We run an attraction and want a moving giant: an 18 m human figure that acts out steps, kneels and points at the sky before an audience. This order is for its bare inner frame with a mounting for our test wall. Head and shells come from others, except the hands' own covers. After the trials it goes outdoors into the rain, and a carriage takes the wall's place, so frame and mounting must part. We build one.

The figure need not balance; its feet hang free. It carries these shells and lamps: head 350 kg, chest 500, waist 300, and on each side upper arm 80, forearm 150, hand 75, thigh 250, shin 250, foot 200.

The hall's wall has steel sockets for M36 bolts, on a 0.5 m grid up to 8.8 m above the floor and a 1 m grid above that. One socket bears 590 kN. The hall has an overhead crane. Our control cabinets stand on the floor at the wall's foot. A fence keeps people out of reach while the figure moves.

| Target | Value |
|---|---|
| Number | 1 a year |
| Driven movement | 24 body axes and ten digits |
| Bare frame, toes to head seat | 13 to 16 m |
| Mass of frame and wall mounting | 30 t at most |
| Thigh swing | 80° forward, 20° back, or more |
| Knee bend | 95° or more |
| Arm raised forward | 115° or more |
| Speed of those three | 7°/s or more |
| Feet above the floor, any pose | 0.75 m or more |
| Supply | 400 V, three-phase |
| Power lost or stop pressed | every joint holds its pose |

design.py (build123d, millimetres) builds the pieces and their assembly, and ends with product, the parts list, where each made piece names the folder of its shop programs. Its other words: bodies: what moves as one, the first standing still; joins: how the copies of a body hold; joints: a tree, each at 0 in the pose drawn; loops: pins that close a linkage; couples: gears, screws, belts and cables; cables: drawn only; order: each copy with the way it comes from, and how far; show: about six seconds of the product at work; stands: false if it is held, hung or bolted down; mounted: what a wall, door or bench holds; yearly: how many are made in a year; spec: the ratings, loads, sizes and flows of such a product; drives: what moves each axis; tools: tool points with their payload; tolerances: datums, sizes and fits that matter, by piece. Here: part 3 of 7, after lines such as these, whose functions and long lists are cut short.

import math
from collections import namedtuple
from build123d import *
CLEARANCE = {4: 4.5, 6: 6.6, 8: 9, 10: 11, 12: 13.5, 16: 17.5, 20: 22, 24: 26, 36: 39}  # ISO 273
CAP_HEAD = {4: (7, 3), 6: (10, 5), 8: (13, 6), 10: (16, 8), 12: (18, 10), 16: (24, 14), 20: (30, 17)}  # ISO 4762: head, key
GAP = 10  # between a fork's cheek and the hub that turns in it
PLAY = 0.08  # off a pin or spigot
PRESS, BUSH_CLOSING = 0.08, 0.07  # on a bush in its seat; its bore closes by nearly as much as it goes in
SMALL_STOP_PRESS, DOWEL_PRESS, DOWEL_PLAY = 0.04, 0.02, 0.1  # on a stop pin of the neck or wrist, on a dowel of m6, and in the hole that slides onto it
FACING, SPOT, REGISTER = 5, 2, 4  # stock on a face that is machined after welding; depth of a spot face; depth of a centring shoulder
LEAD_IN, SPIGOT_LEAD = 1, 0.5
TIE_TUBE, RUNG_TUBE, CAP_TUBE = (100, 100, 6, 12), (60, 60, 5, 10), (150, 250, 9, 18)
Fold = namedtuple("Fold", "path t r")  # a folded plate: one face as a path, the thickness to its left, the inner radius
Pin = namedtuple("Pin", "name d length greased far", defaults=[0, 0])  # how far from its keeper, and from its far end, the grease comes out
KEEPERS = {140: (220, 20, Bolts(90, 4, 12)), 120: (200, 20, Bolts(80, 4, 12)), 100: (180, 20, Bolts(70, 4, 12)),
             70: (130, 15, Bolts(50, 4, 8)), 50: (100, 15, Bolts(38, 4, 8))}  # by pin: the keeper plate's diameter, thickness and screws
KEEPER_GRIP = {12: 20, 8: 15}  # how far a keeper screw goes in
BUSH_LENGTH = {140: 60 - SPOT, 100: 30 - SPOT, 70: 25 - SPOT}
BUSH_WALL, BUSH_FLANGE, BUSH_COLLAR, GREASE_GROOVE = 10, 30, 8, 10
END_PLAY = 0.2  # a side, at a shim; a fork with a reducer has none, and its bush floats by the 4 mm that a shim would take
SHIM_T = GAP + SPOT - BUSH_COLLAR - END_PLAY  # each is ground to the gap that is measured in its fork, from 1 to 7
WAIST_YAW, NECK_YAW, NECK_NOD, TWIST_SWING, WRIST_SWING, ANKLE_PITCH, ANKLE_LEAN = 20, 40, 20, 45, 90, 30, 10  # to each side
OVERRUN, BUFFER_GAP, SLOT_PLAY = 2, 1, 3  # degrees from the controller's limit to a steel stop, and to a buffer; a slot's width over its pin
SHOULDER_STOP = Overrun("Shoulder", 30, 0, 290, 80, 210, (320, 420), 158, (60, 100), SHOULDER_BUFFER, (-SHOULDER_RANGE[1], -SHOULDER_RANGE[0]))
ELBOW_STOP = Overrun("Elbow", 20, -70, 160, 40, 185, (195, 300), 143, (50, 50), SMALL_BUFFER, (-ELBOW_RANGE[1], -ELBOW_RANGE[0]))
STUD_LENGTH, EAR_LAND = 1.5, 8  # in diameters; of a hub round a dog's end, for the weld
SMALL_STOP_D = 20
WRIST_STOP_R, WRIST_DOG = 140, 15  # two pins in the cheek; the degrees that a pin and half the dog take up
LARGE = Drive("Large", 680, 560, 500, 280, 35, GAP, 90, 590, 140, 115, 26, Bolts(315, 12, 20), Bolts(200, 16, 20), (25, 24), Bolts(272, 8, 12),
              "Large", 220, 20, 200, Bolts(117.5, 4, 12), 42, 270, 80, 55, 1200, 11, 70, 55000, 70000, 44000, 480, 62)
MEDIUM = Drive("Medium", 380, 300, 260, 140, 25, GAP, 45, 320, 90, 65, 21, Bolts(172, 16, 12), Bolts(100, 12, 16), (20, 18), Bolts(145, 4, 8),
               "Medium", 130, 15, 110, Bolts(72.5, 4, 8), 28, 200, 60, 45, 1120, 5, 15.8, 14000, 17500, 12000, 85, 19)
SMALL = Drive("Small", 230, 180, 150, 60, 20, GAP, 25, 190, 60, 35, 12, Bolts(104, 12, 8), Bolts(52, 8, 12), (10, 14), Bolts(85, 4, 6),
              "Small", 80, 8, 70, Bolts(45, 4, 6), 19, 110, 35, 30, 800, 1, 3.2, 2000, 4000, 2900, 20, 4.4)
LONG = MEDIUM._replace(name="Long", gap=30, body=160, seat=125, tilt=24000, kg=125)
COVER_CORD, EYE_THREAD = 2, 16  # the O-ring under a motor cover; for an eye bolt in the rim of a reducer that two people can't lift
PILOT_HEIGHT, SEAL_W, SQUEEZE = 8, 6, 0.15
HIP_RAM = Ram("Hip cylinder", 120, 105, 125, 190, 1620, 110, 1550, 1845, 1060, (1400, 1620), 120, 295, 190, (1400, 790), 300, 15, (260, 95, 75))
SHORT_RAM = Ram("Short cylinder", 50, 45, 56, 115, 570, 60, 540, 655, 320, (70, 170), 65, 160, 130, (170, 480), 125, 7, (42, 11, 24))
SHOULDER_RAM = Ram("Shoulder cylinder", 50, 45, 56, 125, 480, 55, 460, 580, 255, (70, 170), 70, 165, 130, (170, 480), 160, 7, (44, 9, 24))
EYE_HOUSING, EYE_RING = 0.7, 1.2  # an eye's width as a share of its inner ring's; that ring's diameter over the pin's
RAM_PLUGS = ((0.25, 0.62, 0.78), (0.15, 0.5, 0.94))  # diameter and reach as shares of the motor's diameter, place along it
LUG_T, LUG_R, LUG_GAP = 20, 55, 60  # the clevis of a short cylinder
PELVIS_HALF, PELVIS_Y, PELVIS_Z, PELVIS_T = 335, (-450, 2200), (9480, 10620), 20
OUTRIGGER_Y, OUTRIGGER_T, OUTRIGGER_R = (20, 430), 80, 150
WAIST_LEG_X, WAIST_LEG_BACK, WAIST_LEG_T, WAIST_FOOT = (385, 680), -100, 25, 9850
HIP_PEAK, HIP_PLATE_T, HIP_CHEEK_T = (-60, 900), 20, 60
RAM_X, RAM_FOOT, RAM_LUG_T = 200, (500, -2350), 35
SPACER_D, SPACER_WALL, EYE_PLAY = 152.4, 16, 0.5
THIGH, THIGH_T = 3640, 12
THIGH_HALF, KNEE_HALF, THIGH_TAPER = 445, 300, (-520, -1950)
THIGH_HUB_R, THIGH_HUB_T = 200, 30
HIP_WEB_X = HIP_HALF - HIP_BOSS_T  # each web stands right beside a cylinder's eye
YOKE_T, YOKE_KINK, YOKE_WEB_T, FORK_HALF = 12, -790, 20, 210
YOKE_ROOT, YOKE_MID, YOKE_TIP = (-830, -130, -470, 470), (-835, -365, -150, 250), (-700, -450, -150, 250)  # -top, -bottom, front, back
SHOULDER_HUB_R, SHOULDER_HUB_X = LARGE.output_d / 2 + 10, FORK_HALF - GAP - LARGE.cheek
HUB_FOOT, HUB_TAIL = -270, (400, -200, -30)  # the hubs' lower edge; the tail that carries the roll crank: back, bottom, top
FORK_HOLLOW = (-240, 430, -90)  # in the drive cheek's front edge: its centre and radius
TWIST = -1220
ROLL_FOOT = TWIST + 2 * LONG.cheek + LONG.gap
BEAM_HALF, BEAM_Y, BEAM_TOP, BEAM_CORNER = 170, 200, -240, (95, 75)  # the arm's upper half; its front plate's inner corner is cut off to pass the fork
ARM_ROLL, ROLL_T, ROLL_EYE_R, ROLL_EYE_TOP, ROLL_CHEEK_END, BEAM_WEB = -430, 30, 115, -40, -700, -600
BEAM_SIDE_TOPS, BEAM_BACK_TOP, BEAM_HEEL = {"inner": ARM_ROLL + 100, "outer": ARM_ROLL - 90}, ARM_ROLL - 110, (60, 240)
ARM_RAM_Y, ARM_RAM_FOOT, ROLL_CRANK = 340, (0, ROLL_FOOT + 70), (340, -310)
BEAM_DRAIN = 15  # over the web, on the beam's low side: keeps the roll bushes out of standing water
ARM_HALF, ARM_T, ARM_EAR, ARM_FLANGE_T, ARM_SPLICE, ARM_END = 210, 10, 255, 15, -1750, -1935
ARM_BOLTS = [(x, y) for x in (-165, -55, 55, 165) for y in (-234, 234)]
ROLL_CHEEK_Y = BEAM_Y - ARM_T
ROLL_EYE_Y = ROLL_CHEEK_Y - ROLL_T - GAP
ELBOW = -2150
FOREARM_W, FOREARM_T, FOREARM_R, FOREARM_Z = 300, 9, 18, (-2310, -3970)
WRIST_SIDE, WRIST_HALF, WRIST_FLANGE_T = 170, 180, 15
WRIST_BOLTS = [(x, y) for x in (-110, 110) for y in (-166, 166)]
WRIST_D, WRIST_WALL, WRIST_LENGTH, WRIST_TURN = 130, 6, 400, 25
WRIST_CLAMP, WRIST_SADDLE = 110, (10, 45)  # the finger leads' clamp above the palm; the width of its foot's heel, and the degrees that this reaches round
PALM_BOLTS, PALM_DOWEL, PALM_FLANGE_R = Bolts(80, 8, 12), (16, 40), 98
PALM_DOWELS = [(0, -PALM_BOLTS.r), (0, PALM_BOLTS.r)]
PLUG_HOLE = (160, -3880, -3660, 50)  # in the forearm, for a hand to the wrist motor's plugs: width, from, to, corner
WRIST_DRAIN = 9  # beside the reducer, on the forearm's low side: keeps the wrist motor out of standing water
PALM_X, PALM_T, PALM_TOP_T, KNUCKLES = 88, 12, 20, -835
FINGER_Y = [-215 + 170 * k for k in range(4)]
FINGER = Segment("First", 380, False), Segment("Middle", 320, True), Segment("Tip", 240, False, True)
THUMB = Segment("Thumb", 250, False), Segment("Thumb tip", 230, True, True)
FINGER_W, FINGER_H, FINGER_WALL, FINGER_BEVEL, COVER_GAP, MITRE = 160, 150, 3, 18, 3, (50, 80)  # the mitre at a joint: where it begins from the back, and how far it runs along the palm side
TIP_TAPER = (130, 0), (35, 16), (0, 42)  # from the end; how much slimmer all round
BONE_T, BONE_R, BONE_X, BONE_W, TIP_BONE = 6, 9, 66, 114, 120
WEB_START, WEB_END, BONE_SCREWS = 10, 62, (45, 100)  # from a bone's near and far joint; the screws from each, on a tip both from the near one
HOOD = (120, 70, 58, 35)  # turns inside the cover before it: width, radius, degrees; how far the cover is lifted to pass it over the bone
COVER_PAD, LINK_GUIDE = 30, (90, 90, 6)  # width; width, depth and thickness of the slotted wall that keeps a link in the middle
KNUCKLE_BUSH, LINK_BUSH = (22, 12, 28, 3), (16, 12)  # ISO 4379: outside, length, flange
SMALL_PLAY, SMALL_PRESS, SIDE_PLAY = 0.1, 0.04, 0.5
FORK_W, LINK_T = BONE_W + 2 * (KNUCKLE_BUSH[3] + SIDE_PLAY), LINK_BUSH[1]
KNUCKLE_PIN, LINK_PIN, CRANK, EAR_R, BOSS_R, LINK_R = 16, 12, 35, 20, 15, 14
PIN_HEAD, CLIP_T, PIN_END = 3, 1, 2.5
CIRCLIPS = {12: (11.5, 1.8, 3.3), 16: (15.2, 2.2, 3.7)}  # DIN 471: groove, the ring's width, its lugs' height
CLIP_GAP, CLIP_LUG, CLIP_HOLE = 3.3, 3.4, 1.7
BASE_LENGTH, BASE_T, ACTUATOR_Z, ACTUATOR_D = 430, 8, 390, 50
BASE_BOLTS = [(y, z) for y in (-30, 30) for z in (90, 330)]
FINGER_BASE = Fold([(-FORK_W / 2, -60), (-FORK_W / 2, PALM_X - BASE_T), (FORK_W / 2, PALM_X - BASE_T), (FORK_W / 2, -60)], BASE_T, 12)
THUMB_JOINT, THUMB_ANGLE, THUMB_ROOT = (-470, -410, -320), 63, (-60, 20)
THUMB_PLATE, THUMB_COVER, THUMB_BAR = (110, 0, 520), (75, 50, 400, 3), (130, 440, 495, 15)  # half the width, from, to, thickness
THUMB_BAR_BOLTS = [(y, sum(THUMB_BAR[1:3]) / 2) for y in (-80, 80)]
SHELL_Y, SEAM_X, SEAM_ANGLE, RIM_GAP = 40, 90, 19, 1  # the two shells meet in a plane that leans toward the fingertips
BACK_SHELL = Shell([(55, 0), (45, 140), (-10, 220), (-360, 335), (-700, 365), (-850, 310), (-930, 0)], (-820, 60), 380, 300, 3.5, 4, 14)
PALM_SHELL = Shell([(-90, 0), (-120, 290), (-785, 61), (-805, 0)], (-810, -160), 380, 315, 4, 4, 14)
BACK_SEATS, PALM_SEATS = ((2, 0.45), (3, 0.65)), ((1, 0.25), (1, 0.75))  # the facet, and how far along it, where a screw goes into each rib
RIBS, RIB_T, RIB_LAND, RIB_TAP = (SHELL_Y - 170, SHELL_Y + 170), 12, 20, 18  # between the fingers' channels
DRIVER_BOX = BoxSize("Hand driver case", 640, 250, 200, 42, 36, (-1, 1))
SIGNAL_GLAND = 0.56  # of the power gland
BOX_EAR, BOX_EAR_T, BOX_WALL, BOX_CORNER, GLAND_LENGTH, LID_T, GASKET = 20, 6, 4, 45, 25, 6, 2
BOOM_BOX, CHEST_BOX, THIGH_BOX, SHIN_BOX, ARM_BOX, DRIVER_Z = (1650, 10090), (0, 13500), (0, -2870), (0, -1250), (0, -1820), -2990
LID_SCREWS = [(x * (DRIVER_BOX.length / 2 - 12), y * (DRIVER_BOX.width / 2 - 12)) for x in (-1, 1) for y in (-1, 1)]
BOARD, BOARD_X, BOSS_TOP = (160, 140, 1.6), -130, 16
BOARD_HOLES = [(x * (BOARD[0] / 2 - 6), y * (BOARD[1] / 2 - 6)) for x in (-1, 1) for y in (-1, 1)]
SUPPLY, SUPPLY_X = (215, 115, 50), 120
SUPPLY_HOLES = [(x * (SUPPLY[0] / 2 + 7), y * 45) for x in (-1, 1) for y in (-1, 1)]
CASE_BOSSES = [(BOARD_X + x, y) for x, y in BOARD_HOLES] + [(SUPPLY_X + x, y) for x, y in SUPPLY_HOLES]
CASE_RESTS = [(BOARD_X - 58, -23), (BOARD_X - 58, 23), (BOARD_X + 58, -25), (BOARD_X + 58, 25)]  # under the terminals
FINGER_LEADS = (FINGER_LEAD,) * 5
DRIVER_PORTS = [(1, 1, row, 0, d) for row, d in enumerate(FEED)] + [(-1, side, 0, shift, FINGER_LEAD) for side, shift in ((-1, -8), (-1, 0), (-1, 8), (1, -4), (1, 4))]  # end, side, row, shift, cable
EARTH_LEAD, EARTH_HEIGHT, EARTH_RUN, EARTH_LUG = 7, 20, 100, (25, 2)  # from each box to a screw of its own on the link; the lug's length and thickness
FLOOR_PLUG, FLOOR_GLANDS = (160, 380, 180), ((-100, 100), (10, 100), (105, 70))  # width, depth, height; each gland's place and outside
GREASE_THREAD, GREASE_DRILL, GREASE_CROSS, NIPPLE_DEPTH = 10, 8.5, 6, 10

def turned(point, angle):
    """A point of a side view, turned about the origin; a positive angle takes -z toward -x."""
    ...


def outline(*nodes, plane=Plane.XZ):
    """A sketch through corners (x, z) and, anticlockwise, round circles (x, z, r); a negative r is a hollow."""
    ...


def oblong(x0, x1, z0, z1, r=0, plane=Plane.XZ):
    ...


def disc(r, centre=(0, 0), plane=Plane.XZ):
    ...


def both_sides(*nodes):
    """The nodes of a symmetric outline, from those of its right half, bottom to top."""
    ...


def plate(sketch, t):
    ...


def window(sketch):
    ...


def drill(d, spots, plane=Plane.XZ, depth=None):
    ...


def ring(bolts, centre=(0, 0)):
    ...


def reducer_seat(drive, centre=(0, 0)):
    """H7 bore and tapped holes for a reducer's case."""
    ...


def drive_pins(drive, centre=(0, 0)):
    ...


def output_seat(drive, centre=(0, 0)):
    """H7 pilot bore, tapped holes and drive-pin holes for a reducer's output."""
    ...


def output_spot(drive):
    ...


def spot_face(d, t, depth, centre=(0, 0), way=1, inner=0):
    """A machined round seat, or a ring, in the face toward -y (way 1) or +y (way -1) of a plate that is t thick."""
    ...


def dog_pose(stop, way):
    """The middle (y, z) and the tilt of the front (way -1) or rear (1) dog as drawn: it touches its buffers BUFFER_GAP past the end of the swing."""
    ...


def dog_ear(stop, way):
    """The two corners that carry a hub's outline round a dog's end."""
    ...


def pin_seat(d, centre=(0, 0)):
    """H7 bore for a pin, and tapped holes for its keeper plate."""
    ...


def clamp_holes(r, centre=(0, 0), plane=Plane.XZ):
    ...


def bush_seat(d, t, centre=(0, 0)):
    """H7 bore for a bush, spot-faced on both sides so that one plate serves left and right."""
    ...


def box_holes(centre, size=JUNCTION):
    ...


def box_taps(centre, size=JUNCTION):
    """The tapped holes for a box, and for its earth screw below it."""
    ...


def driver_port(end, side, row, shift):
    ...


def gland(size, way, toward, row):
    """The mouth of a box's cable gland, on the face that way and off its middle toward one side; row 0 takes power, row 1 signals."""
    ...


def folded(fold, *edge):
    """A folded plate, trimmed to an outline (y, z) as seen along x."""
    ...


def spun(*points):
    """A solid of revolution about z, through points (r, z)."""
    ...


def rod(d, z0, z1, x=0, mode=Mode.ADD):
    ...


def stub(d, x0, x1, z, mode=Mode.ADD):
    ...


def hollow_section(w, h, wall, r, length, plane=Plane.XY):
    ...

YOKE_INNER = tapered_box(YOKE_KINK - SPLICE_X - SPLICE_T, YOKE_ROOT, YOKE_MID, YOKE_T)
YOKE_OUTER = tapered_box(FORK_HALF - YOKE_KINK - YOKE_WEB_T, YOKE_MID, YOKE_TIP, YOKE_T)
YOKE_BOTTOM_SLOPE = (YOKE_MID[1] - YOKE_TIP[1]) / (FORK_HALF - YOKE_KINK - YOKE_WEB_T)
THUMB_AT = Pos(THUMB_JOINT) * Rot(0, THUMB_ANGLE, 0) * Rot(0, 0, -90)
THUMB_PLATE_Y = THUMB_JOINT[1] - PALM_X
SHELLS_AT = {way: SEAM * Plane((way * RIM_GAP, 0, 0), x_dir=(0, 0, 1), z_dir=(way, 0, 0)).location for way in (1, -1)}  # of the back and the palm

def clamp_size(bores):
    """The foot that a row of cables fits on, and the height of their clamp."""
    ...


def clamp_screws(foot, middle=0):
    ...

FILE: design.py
def yoke_wall(box, name):
    with BuildPart() as part:
        plate(outline(*box[name][1]), YOKE_T)
    return part.part


def make_yoke_root_front():
    return yoke_wall(YOKE_INNER, "front")


def make_yoke_root_back():
    return yoke_wall(YOKE_INNER, "back")


def make_yoke_root_top():
    return yoke_wall(YOKE_INNER, "left")


def make_yoke_root_bottom():
    return yoke_wall(YOKE_INNER, "right")


def make_yoke_tip_wall():
    return yoke_wall(YOKE_OUTER, "front")


def make_yoke_tip_top():
    return yoke_wall(YOKE_OUTER, "left")


def make_yoke_tip_bottom():
    return yoke_wall(YOKE_OUTER, "right")


def make_yoke_web():
    top, bottom, front, back = YOKE_MID
    with BuildPart() as part:
        plate(oblong(front - 8, back + 8, -bottom - 8, 8 - top), YOKE_WEB_T)
        window(oblong(front + 100, back - 100, 100 - bottom, -top - 100, 60))
    return part.part


def make_shoulder_drive_cheek():
    top, _, front, back = YOKE_TIP
    with BuildPart() as part:  # the hollow lets the raised arm roll outward
        plate(outline((0, 0, LARGE.d / 2 + 5), (back + 8, 8 - top), (front - 8, 8 - top), FORK_HOLLOW), LARGE.cheek)
        reducer_seat(LARGE)
    return part.part


def make_shoulder_pin_cheek():
    _, bottom, front, back = YOKE_TIP
    top = -bottom - YOKE_BOTTOM_SLOPE * (2 * FORK_HALF + LARGE.cheek)
    with BuildPart() as part:
        plate(outline((0, 0, 245), (back + 8, 310), (back + 8, top), (front, top)), LARGE.cheek)
        pin_seat(100)
    return part.part


def make_fork_back():
    with BuildPart() as part:
        plate(oblong(GAP - FORK_HALF, FORK_HALF - GAP, 330, 530, 10), ARM_T)
    return part.part


def make_shoulder_cap():
    with BuildPart() as part:
        hollow_section(*CAP_TUBE, 400)
    return part.part


# ================================================================ shoulder block and roll link
def ear_hollow(way):
    """At the root of a shoulder hub's ear, on the side that nears the stop plate."""
    stop, hollow = SHOULDER_STOP, 25
    aside = way * (stop.t / 2 + stop.buffer.height - EAR_LAND - hollow - 3)
    return *turned((aside, math.sqrt((SHOULDER_HUB_R + hollow + 2) ** 2 - aside ** 2)), dog_pose(stop, way)[1]), -hollow


def shoulder_hub():
    """A hub's outline from the front dog, across the roll eyes and along the tail, to the rear dog."""
    half, (back, bottom, top) = ROLL_EYE_Y + GAP, HUB_TAIL
    return (ear_hollow(-1), *dog_ear(SHOULDER_STOP, -1), (-half - 15, BEAM_TOP + 15, -15), (-half, HUB_FOOT), (half, HUB_FOOT), (BEAM_Y + 2 * GAP, bottom), (back, bottom), (back, top),
            *dog_ear(SHOULDER_STOP, 1), ear_hollow(1))


def make_shoulder_drive_hub():
    with BuildPart() as part:
        plate(outline((0, 0, SHOULDER_HUB_R), *shoulder_hub()), LARGE.cheek)
        output_seat(LARGE)
    return part.part


def make_shoulder_pin_hub():
    with BuildPart() as part:
        plate(outline((0, 0, 160), *shoulder_hub()), LARGE.cheek)
        bush_seat(100, LARGE.cheek)
    return part.part


def make_roll_eye():
    half = SHOULDER_HUB_X
    with BuildPart() as part:
        plate(outline((0, ARM_ROLL, ROLL_EYE_R), (half, HUB_FOOT), (half, ROLL_EYE_TOP), (-half, ROLL_EYE_TOP), (-half, HUB_FOOT)), ROLL_T)
        bush_seat(100, ROLL_T, (0, ARM_ROLL))
    return part.part


def make_roll_crank():
    half, (_, bottom, top) = SHOULDER_HUB_X, HUB_TAIL
    with BuildPart() as part:  # passes under the drive hub's tail
        plate(outline((-half, bottom), (half - 15, ARM_ROLL + 45), (*ROLL_CRANK, LUG_R), (half + LARGE.cheek, bottom), (half, bottom), (half, top), (-half, top - 60)), LUG_T)
        pin_seat(SHOULDER_RAM.pin, ROLL_CRANK)
    return part.part


def make_beam_front():
    with BuildPart() as part:
        plate(outline((-BEAM_HALF, ROLL_FOOT), (BEAM_HALF, ROLL_FOOT), (BEAM_HALF, BEAM_TOP), (BEAM_CORNER[0] - BEAM_HALF, BEAM_TOP), (-BEAM_HALF, BEAM_TOP - BEAM_CORNER[1])), ARM_T)
    return part.part


def beam_side(top):
    """Its heel backs the lugs of the roll cylinder."""
    heel = ARM_RAM_Y + LUG_GAP / 2 + LUG_T
    with BuildPart() as part:
        plate(outline((-ROLL_CHEEK_Y, ROLL_FOOT), (heel, ROLL_FOOT), (heel, ROLL_FOOT + BEAM_HEEL[0]), (BEAM_Y, ROLL_FOOT + BEAM_HEEL[1]), (BEAM_Y, top), (-ROLL_CHEEK_Y, top)), ARM_T)
    return part.part


def make_beam_inner():
    with BuildPart() as part:
        add(beam_side(BEAM_SIDE_TOPS["inner"]))
        drill(BEAM_DRAIN, [(0, BEAM_WEB + BEAM_DRAIN / 2)])
    return part.part


def make_beam_outer():
    return beam_side(BEAM_SIDE_TOPS["outer"])


def make_beam_back():
    with BuildPart() as part:
        plate(oblong(ARM_T - BEAM_HALF, BEAM_HALF - ARM_T, ROLL_FOOT, BEAM_BACK_TOP), ARM_T)
    return part.part


def make_beam_web():
    with BuildPart() as part:
        plate(oblong(ARM_T - BEAM_HALF, BEAM_HALF - ARM_T, ROLL_T - ROLL_CHEEK_Y, ROLL_CHEEK_Y - ROLL_T), ARM_T)
    return part.part


def make_roll_cheek():
    half = BEAM_HALF - ARM_T
    with BuildPart() as part:
        plate(outline((-half, ROLL_CHEEK_END), (half, ROLL_CHEEK_END), (0, ARM_ROLL, half)), ROLL_T)
        pin_seat(100, (0, ARM_ROLL))
    return part.part


def make_twist_hub():
    with BuildPart() as part:
        plate(oblong(-ARM_HALF, ARM_HALF, -ARM_EAR, ARM_RAM_Y + 65, 30), LONG.cheek + FACING)
        spot_face(output_spot(LONG), LONG.cheek + FACING, FACING)
        output_seat(LONG)
        clamp_holes(200)
    return part.part


def make_roll_lug():
    half = BEAM_HALF - ARM_T
    with BuildPart() as part:
        plate(outline((-half, ROLL_FOOT), (half, ROLL_FOOT), (half, ROLL_FOOT + 45), (*ARM_RAM_FOOT, LUG_R), (-half, ROLL_FOOT + 45)), LUG_T)
        pin_seat(SHOULDER_RAM.pin, ARM_RAM_FOOT)
    return part.part


def make_roll_gusset():
    with BuildPart() as part:
        plate(outline((0, 0), (50, 0), (50, 40), (15, 135), (0, 135)), 25)
    return part.part


# ================================================================ upper arm and forearm
def make_twist_cheek():
    with BuildPart() as part:
        plate(oblong(-ARM_HALF, ARM_HALF, -ARM_EAR, ARM_EAR, 20), LONG.cheek)
        reducer_seat(LONG)
        drill(12, ARM_BOLTS)
    return part.part


def make_arm_flange():
    with BuildPart() as part:
        plate(oblong(-ARM_HALF - 10, ARM_HALF + 10, -ARM_EAR, ARM_EAR, 20), ARM_FLANGE_T)
        drill(LONG.d + 10, [(0, 0)])
        drill(CLEARANCE[12], ARM_BOLTS)
    return part.part


def make_arm_front():
    with BuildPart() as part:
        plate(oblong(-ARM_HALF, ARM_HALF, ARM_END, TWIST - ARM_FLANGE_T), ARM_T)
    return part.part


def make_arm_back():
    with BuildPart() as part:
        plate(oblong(-ARM_HALF, ARM_HALF, ELBOW, TWIST - ARM_FLANGE_T), ARM_T)
        window(oblong(-110, 110, -1650, -1420, 50))  # reaches the twist motor's plugs
        drill(8, box_taps(ARM_BOX))
    return part.part


def make_arm_side():
    with BuildPart() as part:
        plate(oblong(ARM_T - ARM_HALF, ARM_HALF - ARM_T, ARM_SPLICE, TWIST - ARM_FLANGE_T), ARM_T)
    return part.part


def elbow_cheek():
    half = ARM_HALF - ARM_T
    return outline((0, 0, half), (half, ARM_SPLICE - ELBOW), (-half, ARM_SPLICE - ELBOW))


def make_elbow_drive_cheek():
    with BuildPart() as part:
        plate(elbow_cheek(), MEDIUM.cheek)
        reducer_seat(MEDIUM)
    return part.part


def make_elbow_pin_cheek():
    with BuildPart() as part:
        plate(elbow_cheek(), MEDIUM.cheek)
        pin_seat(70)
    return part.part


def forearm_hub():
    r = MEDIUM.output_d / 2 + 5
    return outline((0, 0, r), *dog_ear(ELBOW_STOP, 1), (0, 0, r), *dog_ear(ELBOW_STOP, -1), (-165, -185, -40), (-115, -380), (115, -380))


def make_forearm_drive_hub():
    with BuildPart() as part:
        plate(forearm_hub(), MEDIUM.cheek)
        output_seat(MEDIUM)
    return part.part


def make_forearm_pin_hub():
    with BuildPart() as part:
        plate(forearm_hub(), MEDIUM.cheek)
        bush_seat(70, MEDIUM.cheek)
    return part.part


FOREARM_MID = sum(FOREARM_Z) / 2
WRIST_STOPS = [turned((0, WRIST_STOP_R), side * (WRIST_SWING + OVERRUN + WRIST_DOG)) for side in (-1, 1)]


def make_forearm_tube():
    inside = Plane.YZ.offset(-FOREARM_W / 2)
    with BuildPart() as part:
        hollow_section(FOREARM_W, FOREARM_W, FOREARM_T, FOREARM_R, FOREARM_Z[0] - FOREARM_Z[1])
        drill(8, box_taps((0, DRIVER_Z - FOREARM_MID), DRIVER_BOX), inside, 2 * FOREARM_T)
        width, low, high, r = PLUG_HOLE
        extrude(oblong(-width / 2, width / 2, low - FOREARM_MID, high - FOREARM_MID, r, inside), 2 * FOREARM_T, both=True, mode=Mode.SUBTRACT)
    return part.part

def make_forearm_flange():
    with BuildPart() as part:
        plate(oblong(-WRIST_SIDE, WRIST_SIDE, -WRIST_HALF, WRIST_HALF, 15), WRIST_FLANGE_T)
        drill(SMALL.d + 20, [(0, 0)])
        drill(10, WRIST_BOLTS)
    return part.part


def make_wrist_cheek():
    with BuildPart() as part:
        plate(oblong(-WRIST_SIDE, WRIST_SIDE, -WRIST_HALF, WRIST_HALF, 15), SMALL.cheek)
        reducer_seat(SMALL)
        drill(CLEARANCE[10], WRIST_BOLTS)
        drill(SMALL_STOP_D, WRIST_STOPS)
        drill(WRIST_DRAIN, [(-SMALL.d / 2 - WRIST_DRAIN / 2 - 1, 0)])
    return part.part


def make_wrist_hub():
    with BuildPart() as part:  # its dog swings between the cheek's two stop pins
        plate(disc(SMALL.output_d / 2 + 5), SMALL.cheek)
        plate(outline((0, 0, 40), (*turned((0, WRIST_STOP_R), -WRIST_TURN), 25)), SMALL.cheek)
        output_seat(SMALL)
    return part.part


def make_wrist_shaft():
    with BuildPart() as part:
        rod(WRIST_D, SMALL.cheek, WRIST_LENGTH - SMALL.cheek)
        Hole(WRIST_D / 2 - WRIST_WALL)
    return part.part


def make_wrist_clamp_foot():
    """A small clamp's foot with a saddle that lies against the wrist shaft, so that the leads stand in line with its axis."""
    (foot, height), (heel, wrap) = clamp_size(FINGER_LEADS), WRIST_SADDLE
    half, axis = foot.length / 2, Vector(-(foot.length + WRIST_D) / 2, foot.t + height / 2)
    tip = axis + Vector(turned((WRIST_D / 2 + heel, 0), wrap))
    with BuildPart() as part:
        plate(outline((half, 0), (half, foot.t), (axis.X, foot.t), (tip.X, tip.Y), (heel - half, 0)), foot.width)
        window(disc(WRIST_D / 2, (axis.X, axis.Y)))
        drill(foot.m, clamp_screws(foot), Plane.XY)
    return part.part


def make_wrist_flange():
    with BuildPart() as part:
        plate(disc(PALM_FLANGE_R), SMALL.cheek)
        drill(WRIST_D - 30, [(0, 0)])
        drill(PALM_BOLTS.m, ring(PALM_BOLTS))
        drill(PALM_DOWEL[0], PALM_DOWELS)
    return part.part


# ================================================================ hand
def make_palm_top():
    corner = lambda x, y: turned((x, y), -WRIST_TURN)
    with BuildPart() as part:
        plate(outline(*((x, THUMB_PLATE_Y) for x in THUMB_ROOT), corner(PALM_X + PALM_T, -200), corner(PALM_X + PALM_T, 230), corner(-50, 230), corner(-100, 60), corner(-100, -60)), PALM_TOP_T)
        drill(PALM_DOWEL[0] + DOWEL_PLAY, [corner(*spot) for spot in PALM_DOWELS])
        drill(CLEARANCE[PALM_BOLTS.m], [corner(*spot) for spot in ring(PALM_BOLTS)])
    return part.part


def make_palm_plate():
    half, end = FINGER_Y[-1] - SHELL_Y + FINGER_W / 2, KNUCKLES + WEB_END
    with BuildPart() as part:
        plate(outline((SHELL_Y - half + 20, end + 20, 20), (SHELL_Y + half - 20, end + 20, 20), (SHELL_Y + half, -350), (230, -PALM_TOP_T), (-200, -PALM_TOP_T), (SHELL_Y - half, -350)), PALM_T)
        window(oblong(SHELL_Y - 130, SHELL_Y + 130, -400, -130, 40))
        drill(CLEARANCE[6], [(y + across_, KNUCKLES + z) for y in FINGER_Y for across_, z in BASE_BOLTS])
    return part.part


def facet(shell, k, share=0):
    """The plane of one of a shell's ridge facets, so far along it."""
    a, b = (Vector(x, 0, z) for x, z in shell.ridge[k:k + 2])
    return Plane(a + (b - a) * share, x_dir=a - b, z_dir=(a - b).cross(Vector(0, 1, 0)))


def shell_body(shell, inset=0, skirt=0):
    """The body of a hand shell, or with an inset the room inside it: ridge facets, a bevel along each, and drafted sides, all with round edges."""
    facets = [facet(shell, k) for k in range(len(shell.ridge) - 1)]
    with BuildPart() as body:
        with Locations((0, 0, -skirt - shell.edge)):
            Box(2400, 1200, 600, align=(Align.CENTER, Align.CENTER, Align.MIN))
        for side in (1, -1):
            split(bisect_by=Plane((0, side * shell.half, 0), z_dir=(0, side, math.tan(math.radians(shell.draft)))).offset(-shell.edge), keep=Keep.BOTTOM)
        for face in facets:
            split(bisect_by=face.offset(-shell.edge), keep=Keep.BOTTOM)
        for face in facets:
            for side in (1, -1):
                split(bisect_by=Plane(face.offset(-shell.edge).origin + Vector(0, side * shell.crown, 0), z_dir=face.z_dir + Vector(0, side, 0)), keep=Keep.BOTTOM)
        offset(amount=shell.edge - inset)
        split(bisect_by=Plane.XY.offset(-skirt))
    return body.part


def shell_seats(shell, seats):
    """Where the screws bear on a shell."""
    return [Pos(0, y - SHELL_Y, 0) * facet(shell, *seat).location for y in RIBS for seat in seats]


def hand_shell(shell, seats):
    with BuildPart() as part:
        add(shell_body(shell))
        add(shell_body(shell, shell.wall), mode=Mode.SUBTRACT)
        split(bisect_by=Plane.YZ.offset(shell.ends[0]))
        split(bisect_by=Plane.YZ.offset(shell.ends[1]), keep=Keep.BOTTOM)
        for at in shell_seats(shell, seats):
            drill(CLEARANCE[6], [(0, 0)], Plane(at), 2 * shell.wall)
    return part.part


def make_back_shell():
    return hand_shell(BACK_SHELL, BACK_SEATS)


def make_palm_shell():
    return hand_shell(PALM_SHELL, PALM_SEATS)


def rib_seats(shell, seats, way):
    """The two flats that a rib offers its shell, and the ends (x, z) of each, toward the wrist first."""
    flats = [Plane(Pos(0, -SHELL_Y, 0) * SHELLS_AT[way] * facet(shell, *seat).offset(-shell.wall).location) for seat in seats]
    return flats, [[tuple(flat.from_local_coords((run, 0)))[::2] for run in (RIB_LAND, -RIB_LAND)] for flat in flats]


def make_back_rib():
    flats, (upper, lower) = rib_seats(BACK_SHELL, BACK_SEATS, 1)
    x = PALM_X + PALM_T
    with BuildPart() as part:
        plate(outline((x, KNUCKLES + WEB_END + 10), *lower[::-1], (x + 75, (upper[1][1] + lower[0][1]) / 2, -30), *upper[::-1], (x, -2 * PALM_TOP_T)), RIB_T)
        for flat in flats:
            drill(6, [(0, 0)], flat, RIB_TAP)
    return part.part


def make_palm_gusset():
    flats, (upper, lower) = rib_seats(PALM_SHELL, PALM_SEATS, -1)
    (x, top), bottom = upper[0], lower[1][1]
    with BuildPart() as part:
        plate(outline((PALM_X, -PALM_TOP_T), (-40, -PALM_TOP_T), upper[0], lower[1], (PALM_X, bottom - 80)), RIB_T)
        window(outline((15, -90, 30), (x + 75, top - 30, 30), (x + 75, bottom + 55, 30), (15, bottom + 15, 30)))
        for flat in flats:
            drill(6, [(0, 0)], flat, RIB_TAP)
    return part.part


def on_thumb(y, z):
    return tuple((THUMB_AT * Pos(0, y, z)).position)[::2]


def make_thumb_plate():
    half, start, end = THUMB_PLATE
    with BuildPart() as part:
        plate(outline(on_thumb(-half, start), on_thumb(half, start), on_thumb(half, end), (THUMB_ROOT[1], 0), (THUMB_ROOT[0], 0)), PALM_T)
        drill(CLEARANCE[6], [on_thumb(*spot) for spot in BASE_BOLTS])
        drill(6, [on_thumb(*spot) for spot in THUMB_BAR_BOLTS])
    return part.part


def thumb_fitting(size, bolts):
    half, start, end, t = size
    with BuildPart() as part:
        plate(oblong(-half, half, start, end, 6), t)
        drill(CLEARANCE[6], bolts)
    return part.part


def make_thumb_cover_plate():
    return thumb_fitting(THUMB_COVER, BASE_BOLTS)


def make_thumb_bar():
    return thumb_fitting(THUMB_BAR, THUMB_BAR_BOLTS)


def make_washer(bore, d, t):
    with BuildPart() as part:
        rod(d, 0, t)
        drill(bore, [(0, 0)], Plane.XY)
    return part.part


def make_finger_base():
    """A channel along y; x is across the finger and z toward its back."""
    with BuildPart() as part:
        folded(FINGER_BASE, (0, 0, EAR_R), (CRANK, -CRANK, BOSS_R), (110, -20), (BASE_LENGTH, -20), (BASE_LENGTH, PALM_X + 1), (WEB_END, PALM_X + 1), (WEB_END, EAR_R))
        drill(KNUCKLE_PIN + SMALL_PLAY, [(0, 0)], Plane.YZ)
        drill(LINK_PIN + SMALL_PLAY, [(CRANK, -CRANK), (ACTUATOR_Z, CRANK)], Plane.YZ)
        drill(6, BASE_BOLTS, Plane.XY)
    return part.part


def bone_width(segment):
    return FORK_W + 2 * BONE_T if segment.wide else BONE_W


def bone_fold(segment):
    half, web = bone_width(segment) / 2 - BONE_T, BONE_X - BONE_T
    return Fold([(-half, -60), (-half, web), (half, web), (half, -60)], BONE_T, BONE_R)


def bone_joints(segment):
    return [0] if segment.tip else [0, -segment.length]


def bone_screws(segment):
    near, far = BONE_SCREWS
    return [-near, -far if segment.tip else far - segment.length]


def finger_bone(segment):
    """A channel that lies like the base: a crank behind its near joint, and on a finger's first bone a boss for the link to the tip."""
    end, flat = -segment.length, BONE_X - BONE_T - BONE_R - 6
    anchors = [(end + CRANK, -CRANK)] * (segment == FINGER[0])
    if segment.tip:
        far = [(-TIP_BONE, BONE_X + 1), (-TIP_BONE, EAR_R)]
    else:
        far = [(end + WEB_END, BONE_X + 1), (end + WEB_END, EAR_R), (end, 0, EAR_R)]
    for y, z in anchors:
        far += [(y, z, BOSS_R), (y + 2 * CRANK, -EAR_R)]
    with BuildPart() as part:
        folded(bone_fold(segment), (0, 0, EAR_R), (CRANK, CRANK, BOSS_R), (-WEB_START, flat), (-WEB_START, BONE_X + 1), *far)
        drill(KNUCKLE_PIN + SMALL_PLAY if segment.wide else KNUCKLE_BUSH[0], [(y, 0) for y in bone_joints(segment)], Plane.YZ)
        drill(LINK_PIN + SMALL_PLAY, [(CRANK, CRANK), *anchors], Plane.YZ)
        drill(4, [(0, y) for y in bone_screws(segment)], Plane.XY)
    return part.part


def finger_section(inset, z, shrink=0):
    h, w, bevel = FINGER_H / 2 - inset - shrink, FINGER_W / 2 - inset - shrink, FINGER_BEVEL - inset * (2 - math.sqrt(2))
    return outline(*both_sides((h - bevel, -w), (h, bevel - w), (h, w - bevel), (h - bevel, w)), plane=Plane.XY.offset(z))


def finger_cover(segment):
    """An eight-sided sleeve, mitred at its joints, with a hood over the near one and a pad that is screwed to the bone's web."""
    h, near, far, screws = FINGER_H / 2, -COVER_GAP, COVER_GAP - segment.length, bone_screws(segment)
    with BuildPart() as part:
        for inset, mode in ((0, Mode.ADD), (FINGER_WALL, Mode.SUBTRACT)):
            stations = [(max(run, inset) - segment.length, shrink) for run, shrink in TIP_TAPER] if segment.tip else [(far, 0)]
            loft([finger_section(inset, z, shrink).face() for z, shrink in ((near, 0), *stations)], ruled=True, mode=mode)
        for z, way in [(near, -1)] + [(far, 1)] * (not segment.tip):
            window(outline((h - MITRE[0], z), (-h - 1, z), (-h - 1, z + way * MITRE[1])))
        plate(oblong(BONE_X, h - 1, screws[0] + COVER_PAD / 2, screws[1] - COVER_PAD / 2), COVER_PAD)
        if not segment.tip:
            (width, depth, t), middle = LINK_GUIDE, (near + far) / 2
            plate(oblong(1 - h, depth - h, middle - t / 2, middle + t / 2), width)
            extrude(oblong(FINGER_WALL - h, depth - h + 1, middle - t, middle + t), LINK_T / 2 + SIDE_PLAY, both=True, mode=Mode.SUBTRACT)
        if segment != FINGER[0]:
            width, r, angle, _ = HOOD
            plate((disc(r) - disc(r - FINGER_WALL)) & outline((0, 0), (2 * r, 0), turned((2 * r, 0), -angle)), width)
            plate(outline((r - FINGER_WALL, near - 15), (h - 1, near - 15), (h - 1, near), (r, near), (r, 0), (r - FINGER_WALL, 0)), width)
            extrude(oblong(0, r, CRANK + 10, r), LINK_R, both=True, mode=Mode.SUBTRACT)
        with Locations(Plane.YZ.offset(h)), Locations(*((0, z) for z in screws)):
            CounterBoreHole(CLEARANCE[4] / 2, CAP_HEAD[4][0] / 2 + 1, 4, h - BONE_X)
    return part.part


def link_length(segment):
    return math.hypot(segment.length, 2 * CRANK)


def finger_link(segment):
    """Crosses a segment, from the boss before it to the crank beyond it."""
    eyes = [(0, 0), (0, -link_length(segment))]
    with BuildPart() as part:
        plate(outline(*((*eye_, LINK_R) for eye_ in eyes)), LINK_T)
        drill(LINK_BUSH[0], eyes)
    return part.part


def make_first_bone():
    return finger_bone(FINGER[0])


def make_first_cover():
    return finger_cover(FINGER[0])


def make_first_link():
    return finger_link(FINGER[0])


def make_middle_bone():
    return finger_bone(FINGER[1])


def make_middle_cover():
    return finger_cover(FINGER[1])


def make_middle_link():
    return finger_link(FINGER[1])


def make_tip_bone():
    return finger_bone(FINGER[2])


def make_tip_cover():
    return finger_cover(FINGER[2])


def make_thumb_bone():
    return finger_bone(THUMB[0])


def make_thumb_cover():
    return finger_cover(THUMB[0])


def make_thumb_link():
    return finger_link(THUMB[0])


def make_thumb_tip_bone():
    return finger_bone(THUMB[1])


def make_thumb_tip_cover():
    return finger_cover(THUMB[1])


def make_small_bush(bore, d, length, flange=0, t=0):
    with BuildPart() as part:
        rod(d + SMALL_PRESS, t - length, 0)
        chamfer(part.edges().sort_by(Axis.Z)[0], SPIGOT_LEAD)
        if flange:
            rod(flange, 0, t)
        drill(bore + SMALL_PLAY, [(0, 0)], Plane.XY)
    return part.part


def make_finger_actuator():
    with BuildPart() as part:  # motor, planetary gear and screw in one tube
        plate(disc(14), FORK_W - 1)
        rod(ACTUATOR_D, -10, -150)
        rod(ACTUATOR_D - 12, -150, -265)
        rod(20 + PLAY, -130, -265, mode=Mode.SUBTRACT)
        drill(LINK_PIN + SMALL_PLAY, [(0, 0)])
    return part.part


def make_finger_actuator_rod():
    with BuildPart() as part:
        plate(outline((0, 0, 12), (9, 85), (-9, 85)), LINK_T)
        rod(20, 80, 215)
        drill(LINK_PIN + SMALL_PLAY, [(0, 0)])
    return part.part


def make_dowel(d, length, press=DOWEL_PRESS):
    with BuildPart() as part:
        rod(d + press, -length, 0)
        chamfer(part.edges().filter_by(GeomType.CIRCLE), LEAD_IN)
    return part.part


def make_small_stop_pin():
    return make_dowel(SMALL_STOP_D, 2 * SMALL.cheek + GAP, SMALL_STOP_PRESS)


def make_finger_pin(d, grip):
    """A headed pin; the groove for its circlip begins just past its grip."""
    start, groove = grip + END_PLAY, CIRCLIPS[d][0] / 2
    end = start + CLIP_T + 0.1 + PIN_END
    with BuildPart() as part:
        spun((0, -end), (d / 2 - LEAD_IN, -end), (d / 2, LEAD_IN - end), (d / 2, PIN_END - end), (groove, PIN_END - end), (groove, -start), (d / 2, -start),
             (d / 2, 0), (d / 2 + 3, 0), (d / 2 + 3, PIN_HEAD), (0, PIN_HEAD))
    return part.part


def make_circlip(d):
    groove, width, lug = CIRCLIPS[d]
    inner, across_ = groove / 2, (CLIP_GAP + CLIP_LUG) / 2
    with BuildPart() as part:
        with BuildSketch():
            with Locations((0, 0.2 * width)):
                Circle(inner + 0.8 * width)
            with Locations((0, -0.6 * inner)):
                Rectangle(CLIP_GAP + 2 * CLIP_LUG, inner + lug, align=(Align.CENTER, Align.MAX))
            Circle(inner + lug, mode=Mode.INTERSECT)
            Circle(inner, mode=Mode.SUBTRACT)
            Rectangle(CLIP_GAP, inner + 2 * lug, align=(Align.CENTER, Align.MAX), mode=Mode.SUBTRACT)
        extrude(amount=-CLIP_T)
        drill(CLIP_HOLE, [(side * across_, -math.sqrt((inner + lug - CLIP_HOLE) ** 2 - across_ ** 2)) for side in (-1, 1)], Plane.XY)
    return part.part


# ================================================================ pins and bushes
def groove_depth(d):
    """From a fork's cheek to the grease groove in the middle of the bush."""
    return GAP + SPOT + (BUSH_LENGTH[d] - BUSH_COLLAR) / 2


HIP_PIN = Pin("Hip pin", 140, 2 * (THIGH_HALF + THIGH_HUB_T), *[THIGH_HUB_T + THIGH_T + groove_depth(140)] * 2)
HIP_ROLL_PIN = Pin("Hip roll pin", 140, OUTRIGGER_Y[1] - OUTRIGGER_Y[0] + OUTRIGGER_T + 2 * (GAP + HIP_CHEEK_T), *[HIP_CHEEK_T + groove_depth(140)] * 2)
CRANK_PIN = Pin("Crank pin", HIP_RAM.pin, 2 * HIP_WEB_X)
RAM_LUG_X = RAM_X + HIP_RAM.eye_w / 2 + EYE_PLAY
ANCHOR_PIN = Pin("Anchor pin", HIP_RAM.pin, 2 * (RAM_LUG_X + RAM_LUG_T))
WAIST_PIN = Pin("Waist pin", 100, WAIST_LEG_X[1] - PELVIS_HALF, 0, WAIST_LEG_X[0] - PELVIS_HALF - groove_depth(100))
ARM_ROLL_PIN = Pin("Arm roll pin", 100, 2 * ROLL_CHEEK_Y - 2, ROLL_T + groove_depth(100))  # greased from behind; the front bush runs on its graphite plugs
LARGE_STUB = Pin("Large stub pin", 100, 2 * LARGE.cheek + GAP, LARGE.cheek + groove_depth(100))
MEDIUM_STUB = Pin("Medium stub pin", 70, 2 * MEDIUM.cheek + GAP, MEDIUM.cheek + groove_depth(70))
CLEVIS_PIN = Pin("Clevis pin", SHORT_RAM.pin, 2 * LUG_T + LUG_GAP)


def pin_screws(d):
    return [(-round(0.3 * d), 0), (round(0.3 * d), 0)]


def make_pin(pin):
    m, r, c = KEEPERS[pin.d][2].m, (pin.d - PLAY) / 2, LEAD_IN
    with BuildPart() as part:
        spun((0, -pin.length), (r - 2 * c, -pin.length), (r, 2 * c - pin.length), (r, -c), (r - c, 0), (0, 0))
        drill(m, pin_screws(pin.d), Plane.XY, KEEPER_GRIP[m] + 5)
        if pin.greased:
            drill(GREASE_DRILL, [(0, 0)], Plane.XY, pin.greased + GREASE_CROSS)
            stub(GREASE_CROSS, 0, r + 1, -pin.greased, Mode.SUBTRACT)
        if pin.far:
            rod(GREASE_DRILL, -pin.length, pin.far + GREASE_CROSS - pin.length, mode=Mode.SUBTRACT)
            rod(GREASE_THREAD, -pin.length, NIPPLE_DEPTH - pin.length, mode=Mode.SUBTRACT)
            stub(GREASE_CROSS, 0, r + 1, pin.far - pin.length, Mode.SUBTRACT)
    return part.part


def make_keeper(d):
    across_, t, bolts = KEEPERS[d]
    with BuildPart() as part:
        plate(disc(across_ / 2), t)
        drill(CLEARANCE[bolts.m], ring(bolts) + pin_screws(d))
        if d in BUSH_LENGTH:
            drill(GREASE_THREAD, [(0, 0)])
    return part.part


def make_bush(d):
    """Its graphite plugs keep it slippery where it swings too little to draw grease in; the groove takes the grease from the pin all round."""
    r, seat, length, c, collar = (d + BUSH_CLOSING) / 2, d / 2 + BUSH_WALL + PRESS / 2, BUSH_LENGTH[d], LEAD_IN, d / 2 + BUSH_FLANGE
    top, bottom = ((BUSH_COLLAR - length + way * GREASE_GROOVE) / 2 for way in (1, -1))
    with BuildPart() as part:
        spun((r + c, -length), (seat - c, -length), (seat, c - length), (seat, 0), (collar, 0), (collar, BUSH_COLLAR - c), (collar - c, BUSH_COLLAR), (r + c, BUSH_COLLAR), (r, BUSH_COLLAR - c),
             (r, top), (r + 2, top - 2), (r + 2, bottom + 2), (r, bottom), (r, c - length))
    return part.part


def make_shim(d):
    with BuildPart() as part:  # the bush's collar runs on it
        plate(disc(d / 2 + BUSH_FLANGE), SHIM_T)
        drill(d + 1, [(0, 0)])
    return part.part


# ================================================================ geared joints: z runs outward from the cheek's face
def reach(drive):
    return drive.cheek + drive.gap


def input_d(drive):
    return drive.shaft + 20


def races(drive):
    """The two main bearings: where each begins, their width and their depth."""
    width, depth = drive.cheek * (1.4 if drive == LONG else 0.8), drive.output_d / 25
    return (-drive.cheek + 8, drive.seat - width - 5), width, depth


def cover_groove(drive):
    inner = drive.output_d / 2 + 2
    return inner, inner + 1.4 * COVER_CORD, drive.body - 0.8 * COVER_CORD


def make_reducer_case(drive):
    """Its bore is the register for the motor cover, with a groove for the O-ring round it."""
    r, spigot, (inner, outer, floor) = drive.output_d / 2 + PLAY, (drive.spigot - PLAY) / 2, cover_groove(drive)
    with BuildPart() as part:
        spun((r, -drive.cheek), (spigot - LEAD_IN, -drive.cheek), (spigot, LEAD_IN - drive.cheek), (spigot, 0), (drive.d / 2, 0), (drive.d / 2, drive.flange - 3),
             (drive.d / 2 - 3, drive.flange), (drive.body_d / 2, drive.flange), (drive.body_d / 2, drive.body),
             (outer, drive.body), (outer, floor), (inner, floor), (inner, drive.body), (r + 0.5, drive.body), (r, drive.body - 0.5))
        drill(CLEARANCE[drive.case_bolts.m], ring(drive.case_bolts), Plane.XY)
        drill(drive.cover_bolts.m, ring(drive.cover_bolts), Plane.XY.offset(drive.body), 2.5 * drive.cover_bolts.m)
        if drive != SMALL:
            drill(EYE_THREAD, [(0, drive.flange / 2)], Plane.YZ.offset(drive.d / 2), 2 * EYE_THREAD)
    return part.part


def make_reducer_output(drive):
    r, face, pilot, bore, m = drive.output_d / 2, -reach(drive), (drive.pilot - PLAY) / 2, (input_d(drive) + PLAY) / 2, drive.output_bolts.m
    starts, width, depth = races(drive)
    seal = [(r, -drive.cheek), (r - depth / 2, -drive.cheek), (r - depth / 2, SEAL_W - drive.cheek), (r, SEAL_W - drive.cheek)]
    grooves = seal + [p for z in starts for p in ((r, z), (r - depth, z), (r - depth, z + width), (r, z + width))]
    with BuildPart() as part:
        spun((0, face - PILOT_HEIGHT), (pilot - LEAD_IN, face - PILOT_HEIGHT), (pilot, face - PILOT_HEIGHT + LEAD_IN), (pilot, face), (r, face), *grooves,
             (r, drive.body - 5), (bore, drive.body - 5), (bore, face + 15), (0, face + 15))
        with Locations((0, 0, drive.body - 5)), Locations(*ring(drive.output_bolts)):
            CounterBoreHole(CLEARANCE[m] / 2, CAP_HEAD[m][0] / 2 + 2, drive.body - 5 - drive.seat)
        d, length = drive.dowel
        with Locations((0, 0, face - length / 2)), Locations(*drive_pins(drive)):
            Cylinder(d / 2 - 0.01, length)
        chamfer(part.faces().sort_by(Axis.Z)[:4].edges(), LEAD_IN)
    return part.part


def make_main_bearing(drive):
    _, width, depth = races(drive)
    r = drive.output_d / 2
    with BuildPart() as part:
        spun((r - depth + PLAY, PLAY), (r + PLAY, PLAY), (r + PLAY, width - PLAY), (r - depth + PLAY, width - PLAY))
    return part.part


def make_output_seal(drive):
    r, depth = drive.output_d / 2, races(drive)[2] / 2
    lip = r + PLAY - (depth + PLAY) / (1 - SQUEEZE)
    with BuildPart() as part:
        spun((lip, SEAL_W / 3), (r - depth / 2, PLAY), (r + PLAY, PLAY), (r + PLAY, SEAL_W - PLAY), (r - depth / 2, SEAL_W - PLAY), (lip, 2 * SEAL_W / 3))
    return part.part


def make_cover_seal(drive):
    inner, outer, _ = cover_groove(drive)
    with BuildPart() as part, Locations((0, 0, COVER_CORD / 2)):
        Torus((inner + outer) / 2, COVER_CORD / 2)
    return part.part


def shaft_end(drive):
    return drive.body + drive.cover - 2 * drive.shaft


def keyed_shaft(drive, z0, z1, mode=Mode.ADD):
    """DIN 6885 shaft end with its key."""
    rod(drive.shaft, z0, z1, mode=mode)
    with Locations((drive.shaft / 2, 0, (z0 + z1) / 2)):
        Box(6, round(drive.shaft / 7) * 2, z1 - z0, mode=mode)


def make_reducer_input(drive):
    with BuildPart() as part:
        rod(input_d(drive), 15.5 - reach(drive), drive.body)
        keyed_shaft(drive, shaft_end(drive) - 3, drive.body, Mode.SUBTRACT)
    return part.part


def cover_spigot(drive):
    return drive.output_d + PLAY


def make_motor_cover(drive):
    """Its spigot for the reducer and its bore for the motor are cut in one setting; the motor's flange goes on with sealant."""
    with BuildPart() as part:
        plate(disc(drive.body_d / 2), drive.cover)
        extrude(disc(cover_spigot(drive) / 2, plane=Plane.XZ.offset(drive.cover / 2)), REGISTER)
        chamfer(part.faces().sort_by(Axis.Y)[0].edges(), SPIGOT_LEAD)
        drill(drive.motor_spigot, [(0, 0)])
        drill(CLEARANCE[drive.cover_bolts.m], ring(drive.cover_bolts))
        drill(drive.motor_bolts.m, ring(drive.motor_bolts))
    return part.part


def socket(drive, encoder):
    """Diameter, reach and height of a motor's plug."""
    z = drive.stator + drive.brake + drive.encoder / 2 if encoder else drive.stator - drive.frame / 4
    return drive.frame / (6 if encoder else 4), drive.frame * (0.6 if encoder else 0.72), z


def make_motor_stator(drive):
    half, neck = drive.frame / 2, drive.stator * 0.3
    d, out, z = socket(drive, False)
    with BuildPart() as part:
        extrude(oblong(-half, half, -half, half, half / 8, Plane.XY), drive.motor_flange)
        rod(drive.motor_spigot - PLAY, -4, 0)
        rod(drive.frame * 0.85, 0, neck)
        with BuildSketch(Plane.XY.offset(neck)):
            RegularPolygon(half - 3, 8, major_radius=False, rotation=22.5)
        extrude(amount=drive.stator - neck)
        stub(d, 0, out, z)
        rod(drive.shaft + PLAY, -4, drive.stator, mode=Mode.SUBTRACT)
        rod(half + 1, neck - 0.5, drive.stator - 19.5, mode=Mode.SUBTRACT)
        drill(CLEARANCE[drive.motor_bolts.m], ring(drive.motor_bolts), Plane.XY)
    return part.part


def make_motor_rotor(drive):
    with BuildPart() as part:
        keyed_shaft(drive, -2 * drive.shaft, -drive.cover)
        rod(drive.shaft, -drive.cover, drive.stator + drive.brake + 10)
        rod(drive.frame / 2, drive.stator * 0.3, drive.stator - 20)
    return part.part


def make_motor_brake(drive):
    with BuildPart() as part:
        rod(drive.frame - 10, drive.stator, drive.stator + drive.brake)
        rod(drive.shaft + 1, drive.stator, drive.stator + drive.brake, mode=Mode.SUBTRACT)
    return part.part


def make_motor_encoder(drive):
    start = drive.stator + drive.brake
    d, out, z = socket(drive, True)
    with BuildPart() as part:
        rod(drive.frame * 0.75, start, start + drive.encoder)
        fillet(part.edges().sort_by(Axis.Z)[-1], drive.frame / 20)
        stub(d, 0, out, z)
        rod(drive.shaft + 1, start, start + 11, mode=Mode.SUBTRACT)
    return part.part


# ================================================================ electric cylinders: the pins lie along x, and the rod runs out along z
def eye(ram):
    """A rod end: the housing, and the inner ring of its spherical bearing, which stands out on both sides."""
    half = ram.eye_w * EYE_HOUSING / 2
    stub(2 * ram.eye_r, -half, half, 0)
    stub(ram.pin * EYE_RING, -ram.eye_w / 2, ram.eye_w / 2, 0)
    return half


def make_cylinder_barrel(ram):
    with BuildPart() as part:
        half = eye(ram)
        extrude(oblong(-half, half, -ram.eye_r * 0.8, ram.eye_r * 0.8, plane=Plane.XY), ram.eye_r * 1.7)
        rod(ram.tube_d, ram.eye_r * 1.6, ram.tube_top)
        extrude(oblong(-ram.gear_half, ram.motor_x + ram.motor_d / 2 + 5, -ram.gear_half, ram.gear_half, ram.gear_half / 2, Plane.XY.offset(ram.gear[0])), ram.gear[1] - ram.gear[0])
        rod(ram.rod_d + PLAY, ram.closed - ram.rod, ram.tube_top, mode=Mode.SUBTRACT)
        stub(ram.pin, -ram.eye_w, ram.eye_w, 0, Mode.SUBTRACT)
    return part.part


def make_cylinder_rod(ram):
    with BuildPart() as part:
        rod(2 * eye(ram) - 1, -ram.eye_r - 40, 0)
        rod(ram.rod_d, -ram.rod, -ram.eye_r - 35)
        stub(ram.pin, -ram.eye_w, ram.eye_w, 0, Mode.SUBTRACT)
    return part.part


def ram_station(ram, share):
    return ram.motor[0] + (ram.motor[1] - ram.motor[0]) * share


def make_cylinder_motor(ram):
    with BuildPart() as part:
        for d, start, end in ((1, 0, 0.04), (0.65, 0.04, 0.2), (1, 0.2, 0.88), (0.7, 0.88, 1)):  # flange, coupling, stator and brake, encoder
            rod(ram.motor_d * d, ram_station(ram, start), ram_station(ram, end), ram.motor_x)
        for d, out, share in RAM_PLUGS:
            stub(ram.motor_d * d, ram.motor_x, ram.motor_x + ram.motor_d * out, ram_station(ram, share))
    return part.part


# ================================================================ boxes and screws
def enclosure(size, faces):
    """A box on z = 0, long along x, with a fixing ear and an earth gland at each end, and pairs of cable glands on each of the faces; those not in use are plugged."""
    x, y = size.length / 2, size.width / 2
    extrude(oblong(-x, x, -y, y, 12, Plane.XY), size.height)
    extrude(oblong(-x - BOX_EAR, x + BOX_EAR, 8 - y, y - 8, 5, Plane.XY), BOX_EAR_T)
    drill(CLEARANCE[8], [(b, a) for a, b in box_holes((0, 0), size)], Plane.XY, BOX_EAR_T)
    for row, d in enumerate((size.gland - 2, round(size.gland * SIGNAL_GLAND))):
        with Locations(*(Plane(gland(size, way, way.cross(Vector(0, 0, k)), row), z_dir=-way) for way in map(Vector, faces) for k in size.places if k or way.Y)):
            Cylinder(d / 2, GLAND_LENGTH + 1, align=(Align.CENTER, Align.CENTER, Align.MIN))
    stub(16, -x - BOX_EAR, x + BOX_EAR, EARTH_HEIGHT)


def make_box(size):
    x, y = size.length / 2 + 3, size.width / 2 + 3
    with BuildPart() as part:
        enclosure(size, [(1, 0), (-1, 0), (0, 1), (0, -1)])
        extrude(oblong(-x, x, -y, y, 15, Plane.XY.offset(size.height - 20)), 20)
    return part.part


def make_hand_driver_case():
    x, y, top = DRIVER_BOX.length / 2 - BOX_WALL, DRIVER_BOX.width / 2 - BOX_WALL, DRIVER_BOX.height
    with BuildPart() as part:
        enclosure(DRIVER_BOX, [(1, 0), (-1, 0)])
        extrude(oblong(-x, x, -y, y, BOX_CORNER, Plane.XY.offset(BOX_WALL)), top, mode=Mode.SUBTRACT)
        for *port, d in DRIVER_PORTS:  # each gland's insert closes on its cables
            drill(d, [(0, 0)], Plane(driver_port(*port), z_dir=(port[0], 0, 0)), GLAND_LENGTH + 2 * BOX_WALL)
        with Locations((0, 0, BOSS_TOP / 2 + 1)), Locations(*CASE_BOSSES, *CASE_RESTS):
            Cylinder(5, BOSS_TOP - 2)
        drill(4, CASE_BOSSES, Plane.XY.offset(BOSS_TOP), 11)
        drill(6, LID_SCREWS, Plane.XY.offset(top), 20)
    return part.part


def rim(width, z):
    """A band along the middle of the driver case's wall."""
    x, y = (DRIVER_BOX.length - BOX_WALL) / 2, (DRIVER_BOX.width - BOX_WALL) / 2
    outer, inner = (oblong(-x - s, x + s, -y - s, y + s, BOX_CORNER + BOX_WALL / 2 + s, Plane.XY.offset(z)) for s in (width / 2, -width / 2))
    return outer - inner


def make_hand_driver_gasket():
    with BuildPart() as part:
        extrude(rim(GASKET, GASKET), GASKET / (1 - SQUEEZE), dir=(0, 0, -1))
    return part.part


def make_hand_driver_lid():
    x, y = DRIVER_BOX.length / 2 + 3, DRIVER_BOX.width / 2 + 3
    with BuildPart() as part:
        extrude(oblong(-x, x, -y, y, 15, Plane.XY), LID_T)
        chamfer(part.faces().sort_by(Axis.Z)[-1].edges(), 3)
        drill(CLEARANCE[6], LID_SCREWS, Plane.XY)
        extrude(rim(GASKET + 0.9, 0), GASKET, dir=(0, 0, 1), mode=Mode.SUBTRACT)
    return part.part


def make_finger_driver_board():
    length, width, t = BOARD
    with BuildPart() as part:
        extrude(oblong(-length / 2, length / 2, -width / 2, width / 2, plane=Plane.XY), t)
        drill(4.3, BOARD_HOLES, Plane.XY)
    return part.part

def make_hand_power_supply():
    x, y = SUPPLY[0] / 2, SUPPLY[1] / 2
    with BuildPart() as part:
        extrude(oblong(-x, x, -y, y, 2, Plane.XY), SUPPLY[2])
        extrude(oblong(-x - 14, x + 14, -y, y, 2, Plane.XY), 2)
        drill(CLEARANCE[4], SUPPLY_HOLES, Plane.XY)
    return part.part


def make_floor_plug():
    width, depth, height = FLOOR_PLUG
    with BuildPart() as part:
        extrude(oblong(-depth / 2, depth / 2, -width / 2, width / 2, 15, Plane.XY), height - 30)
        for x, d in FLOOR_GLANDS:
            rod(d, 0, height, x)
    return part.part


def make_lubricator():
    with BuildPart() as part:
        spun((0, -10), (GREASE_THREAD / 2, -10), (GREASE_THREAD / 2, 0), (12, 0), (12, 12), (38, 30), (38, 105), (30, 115), (0, 115))
    return part.part
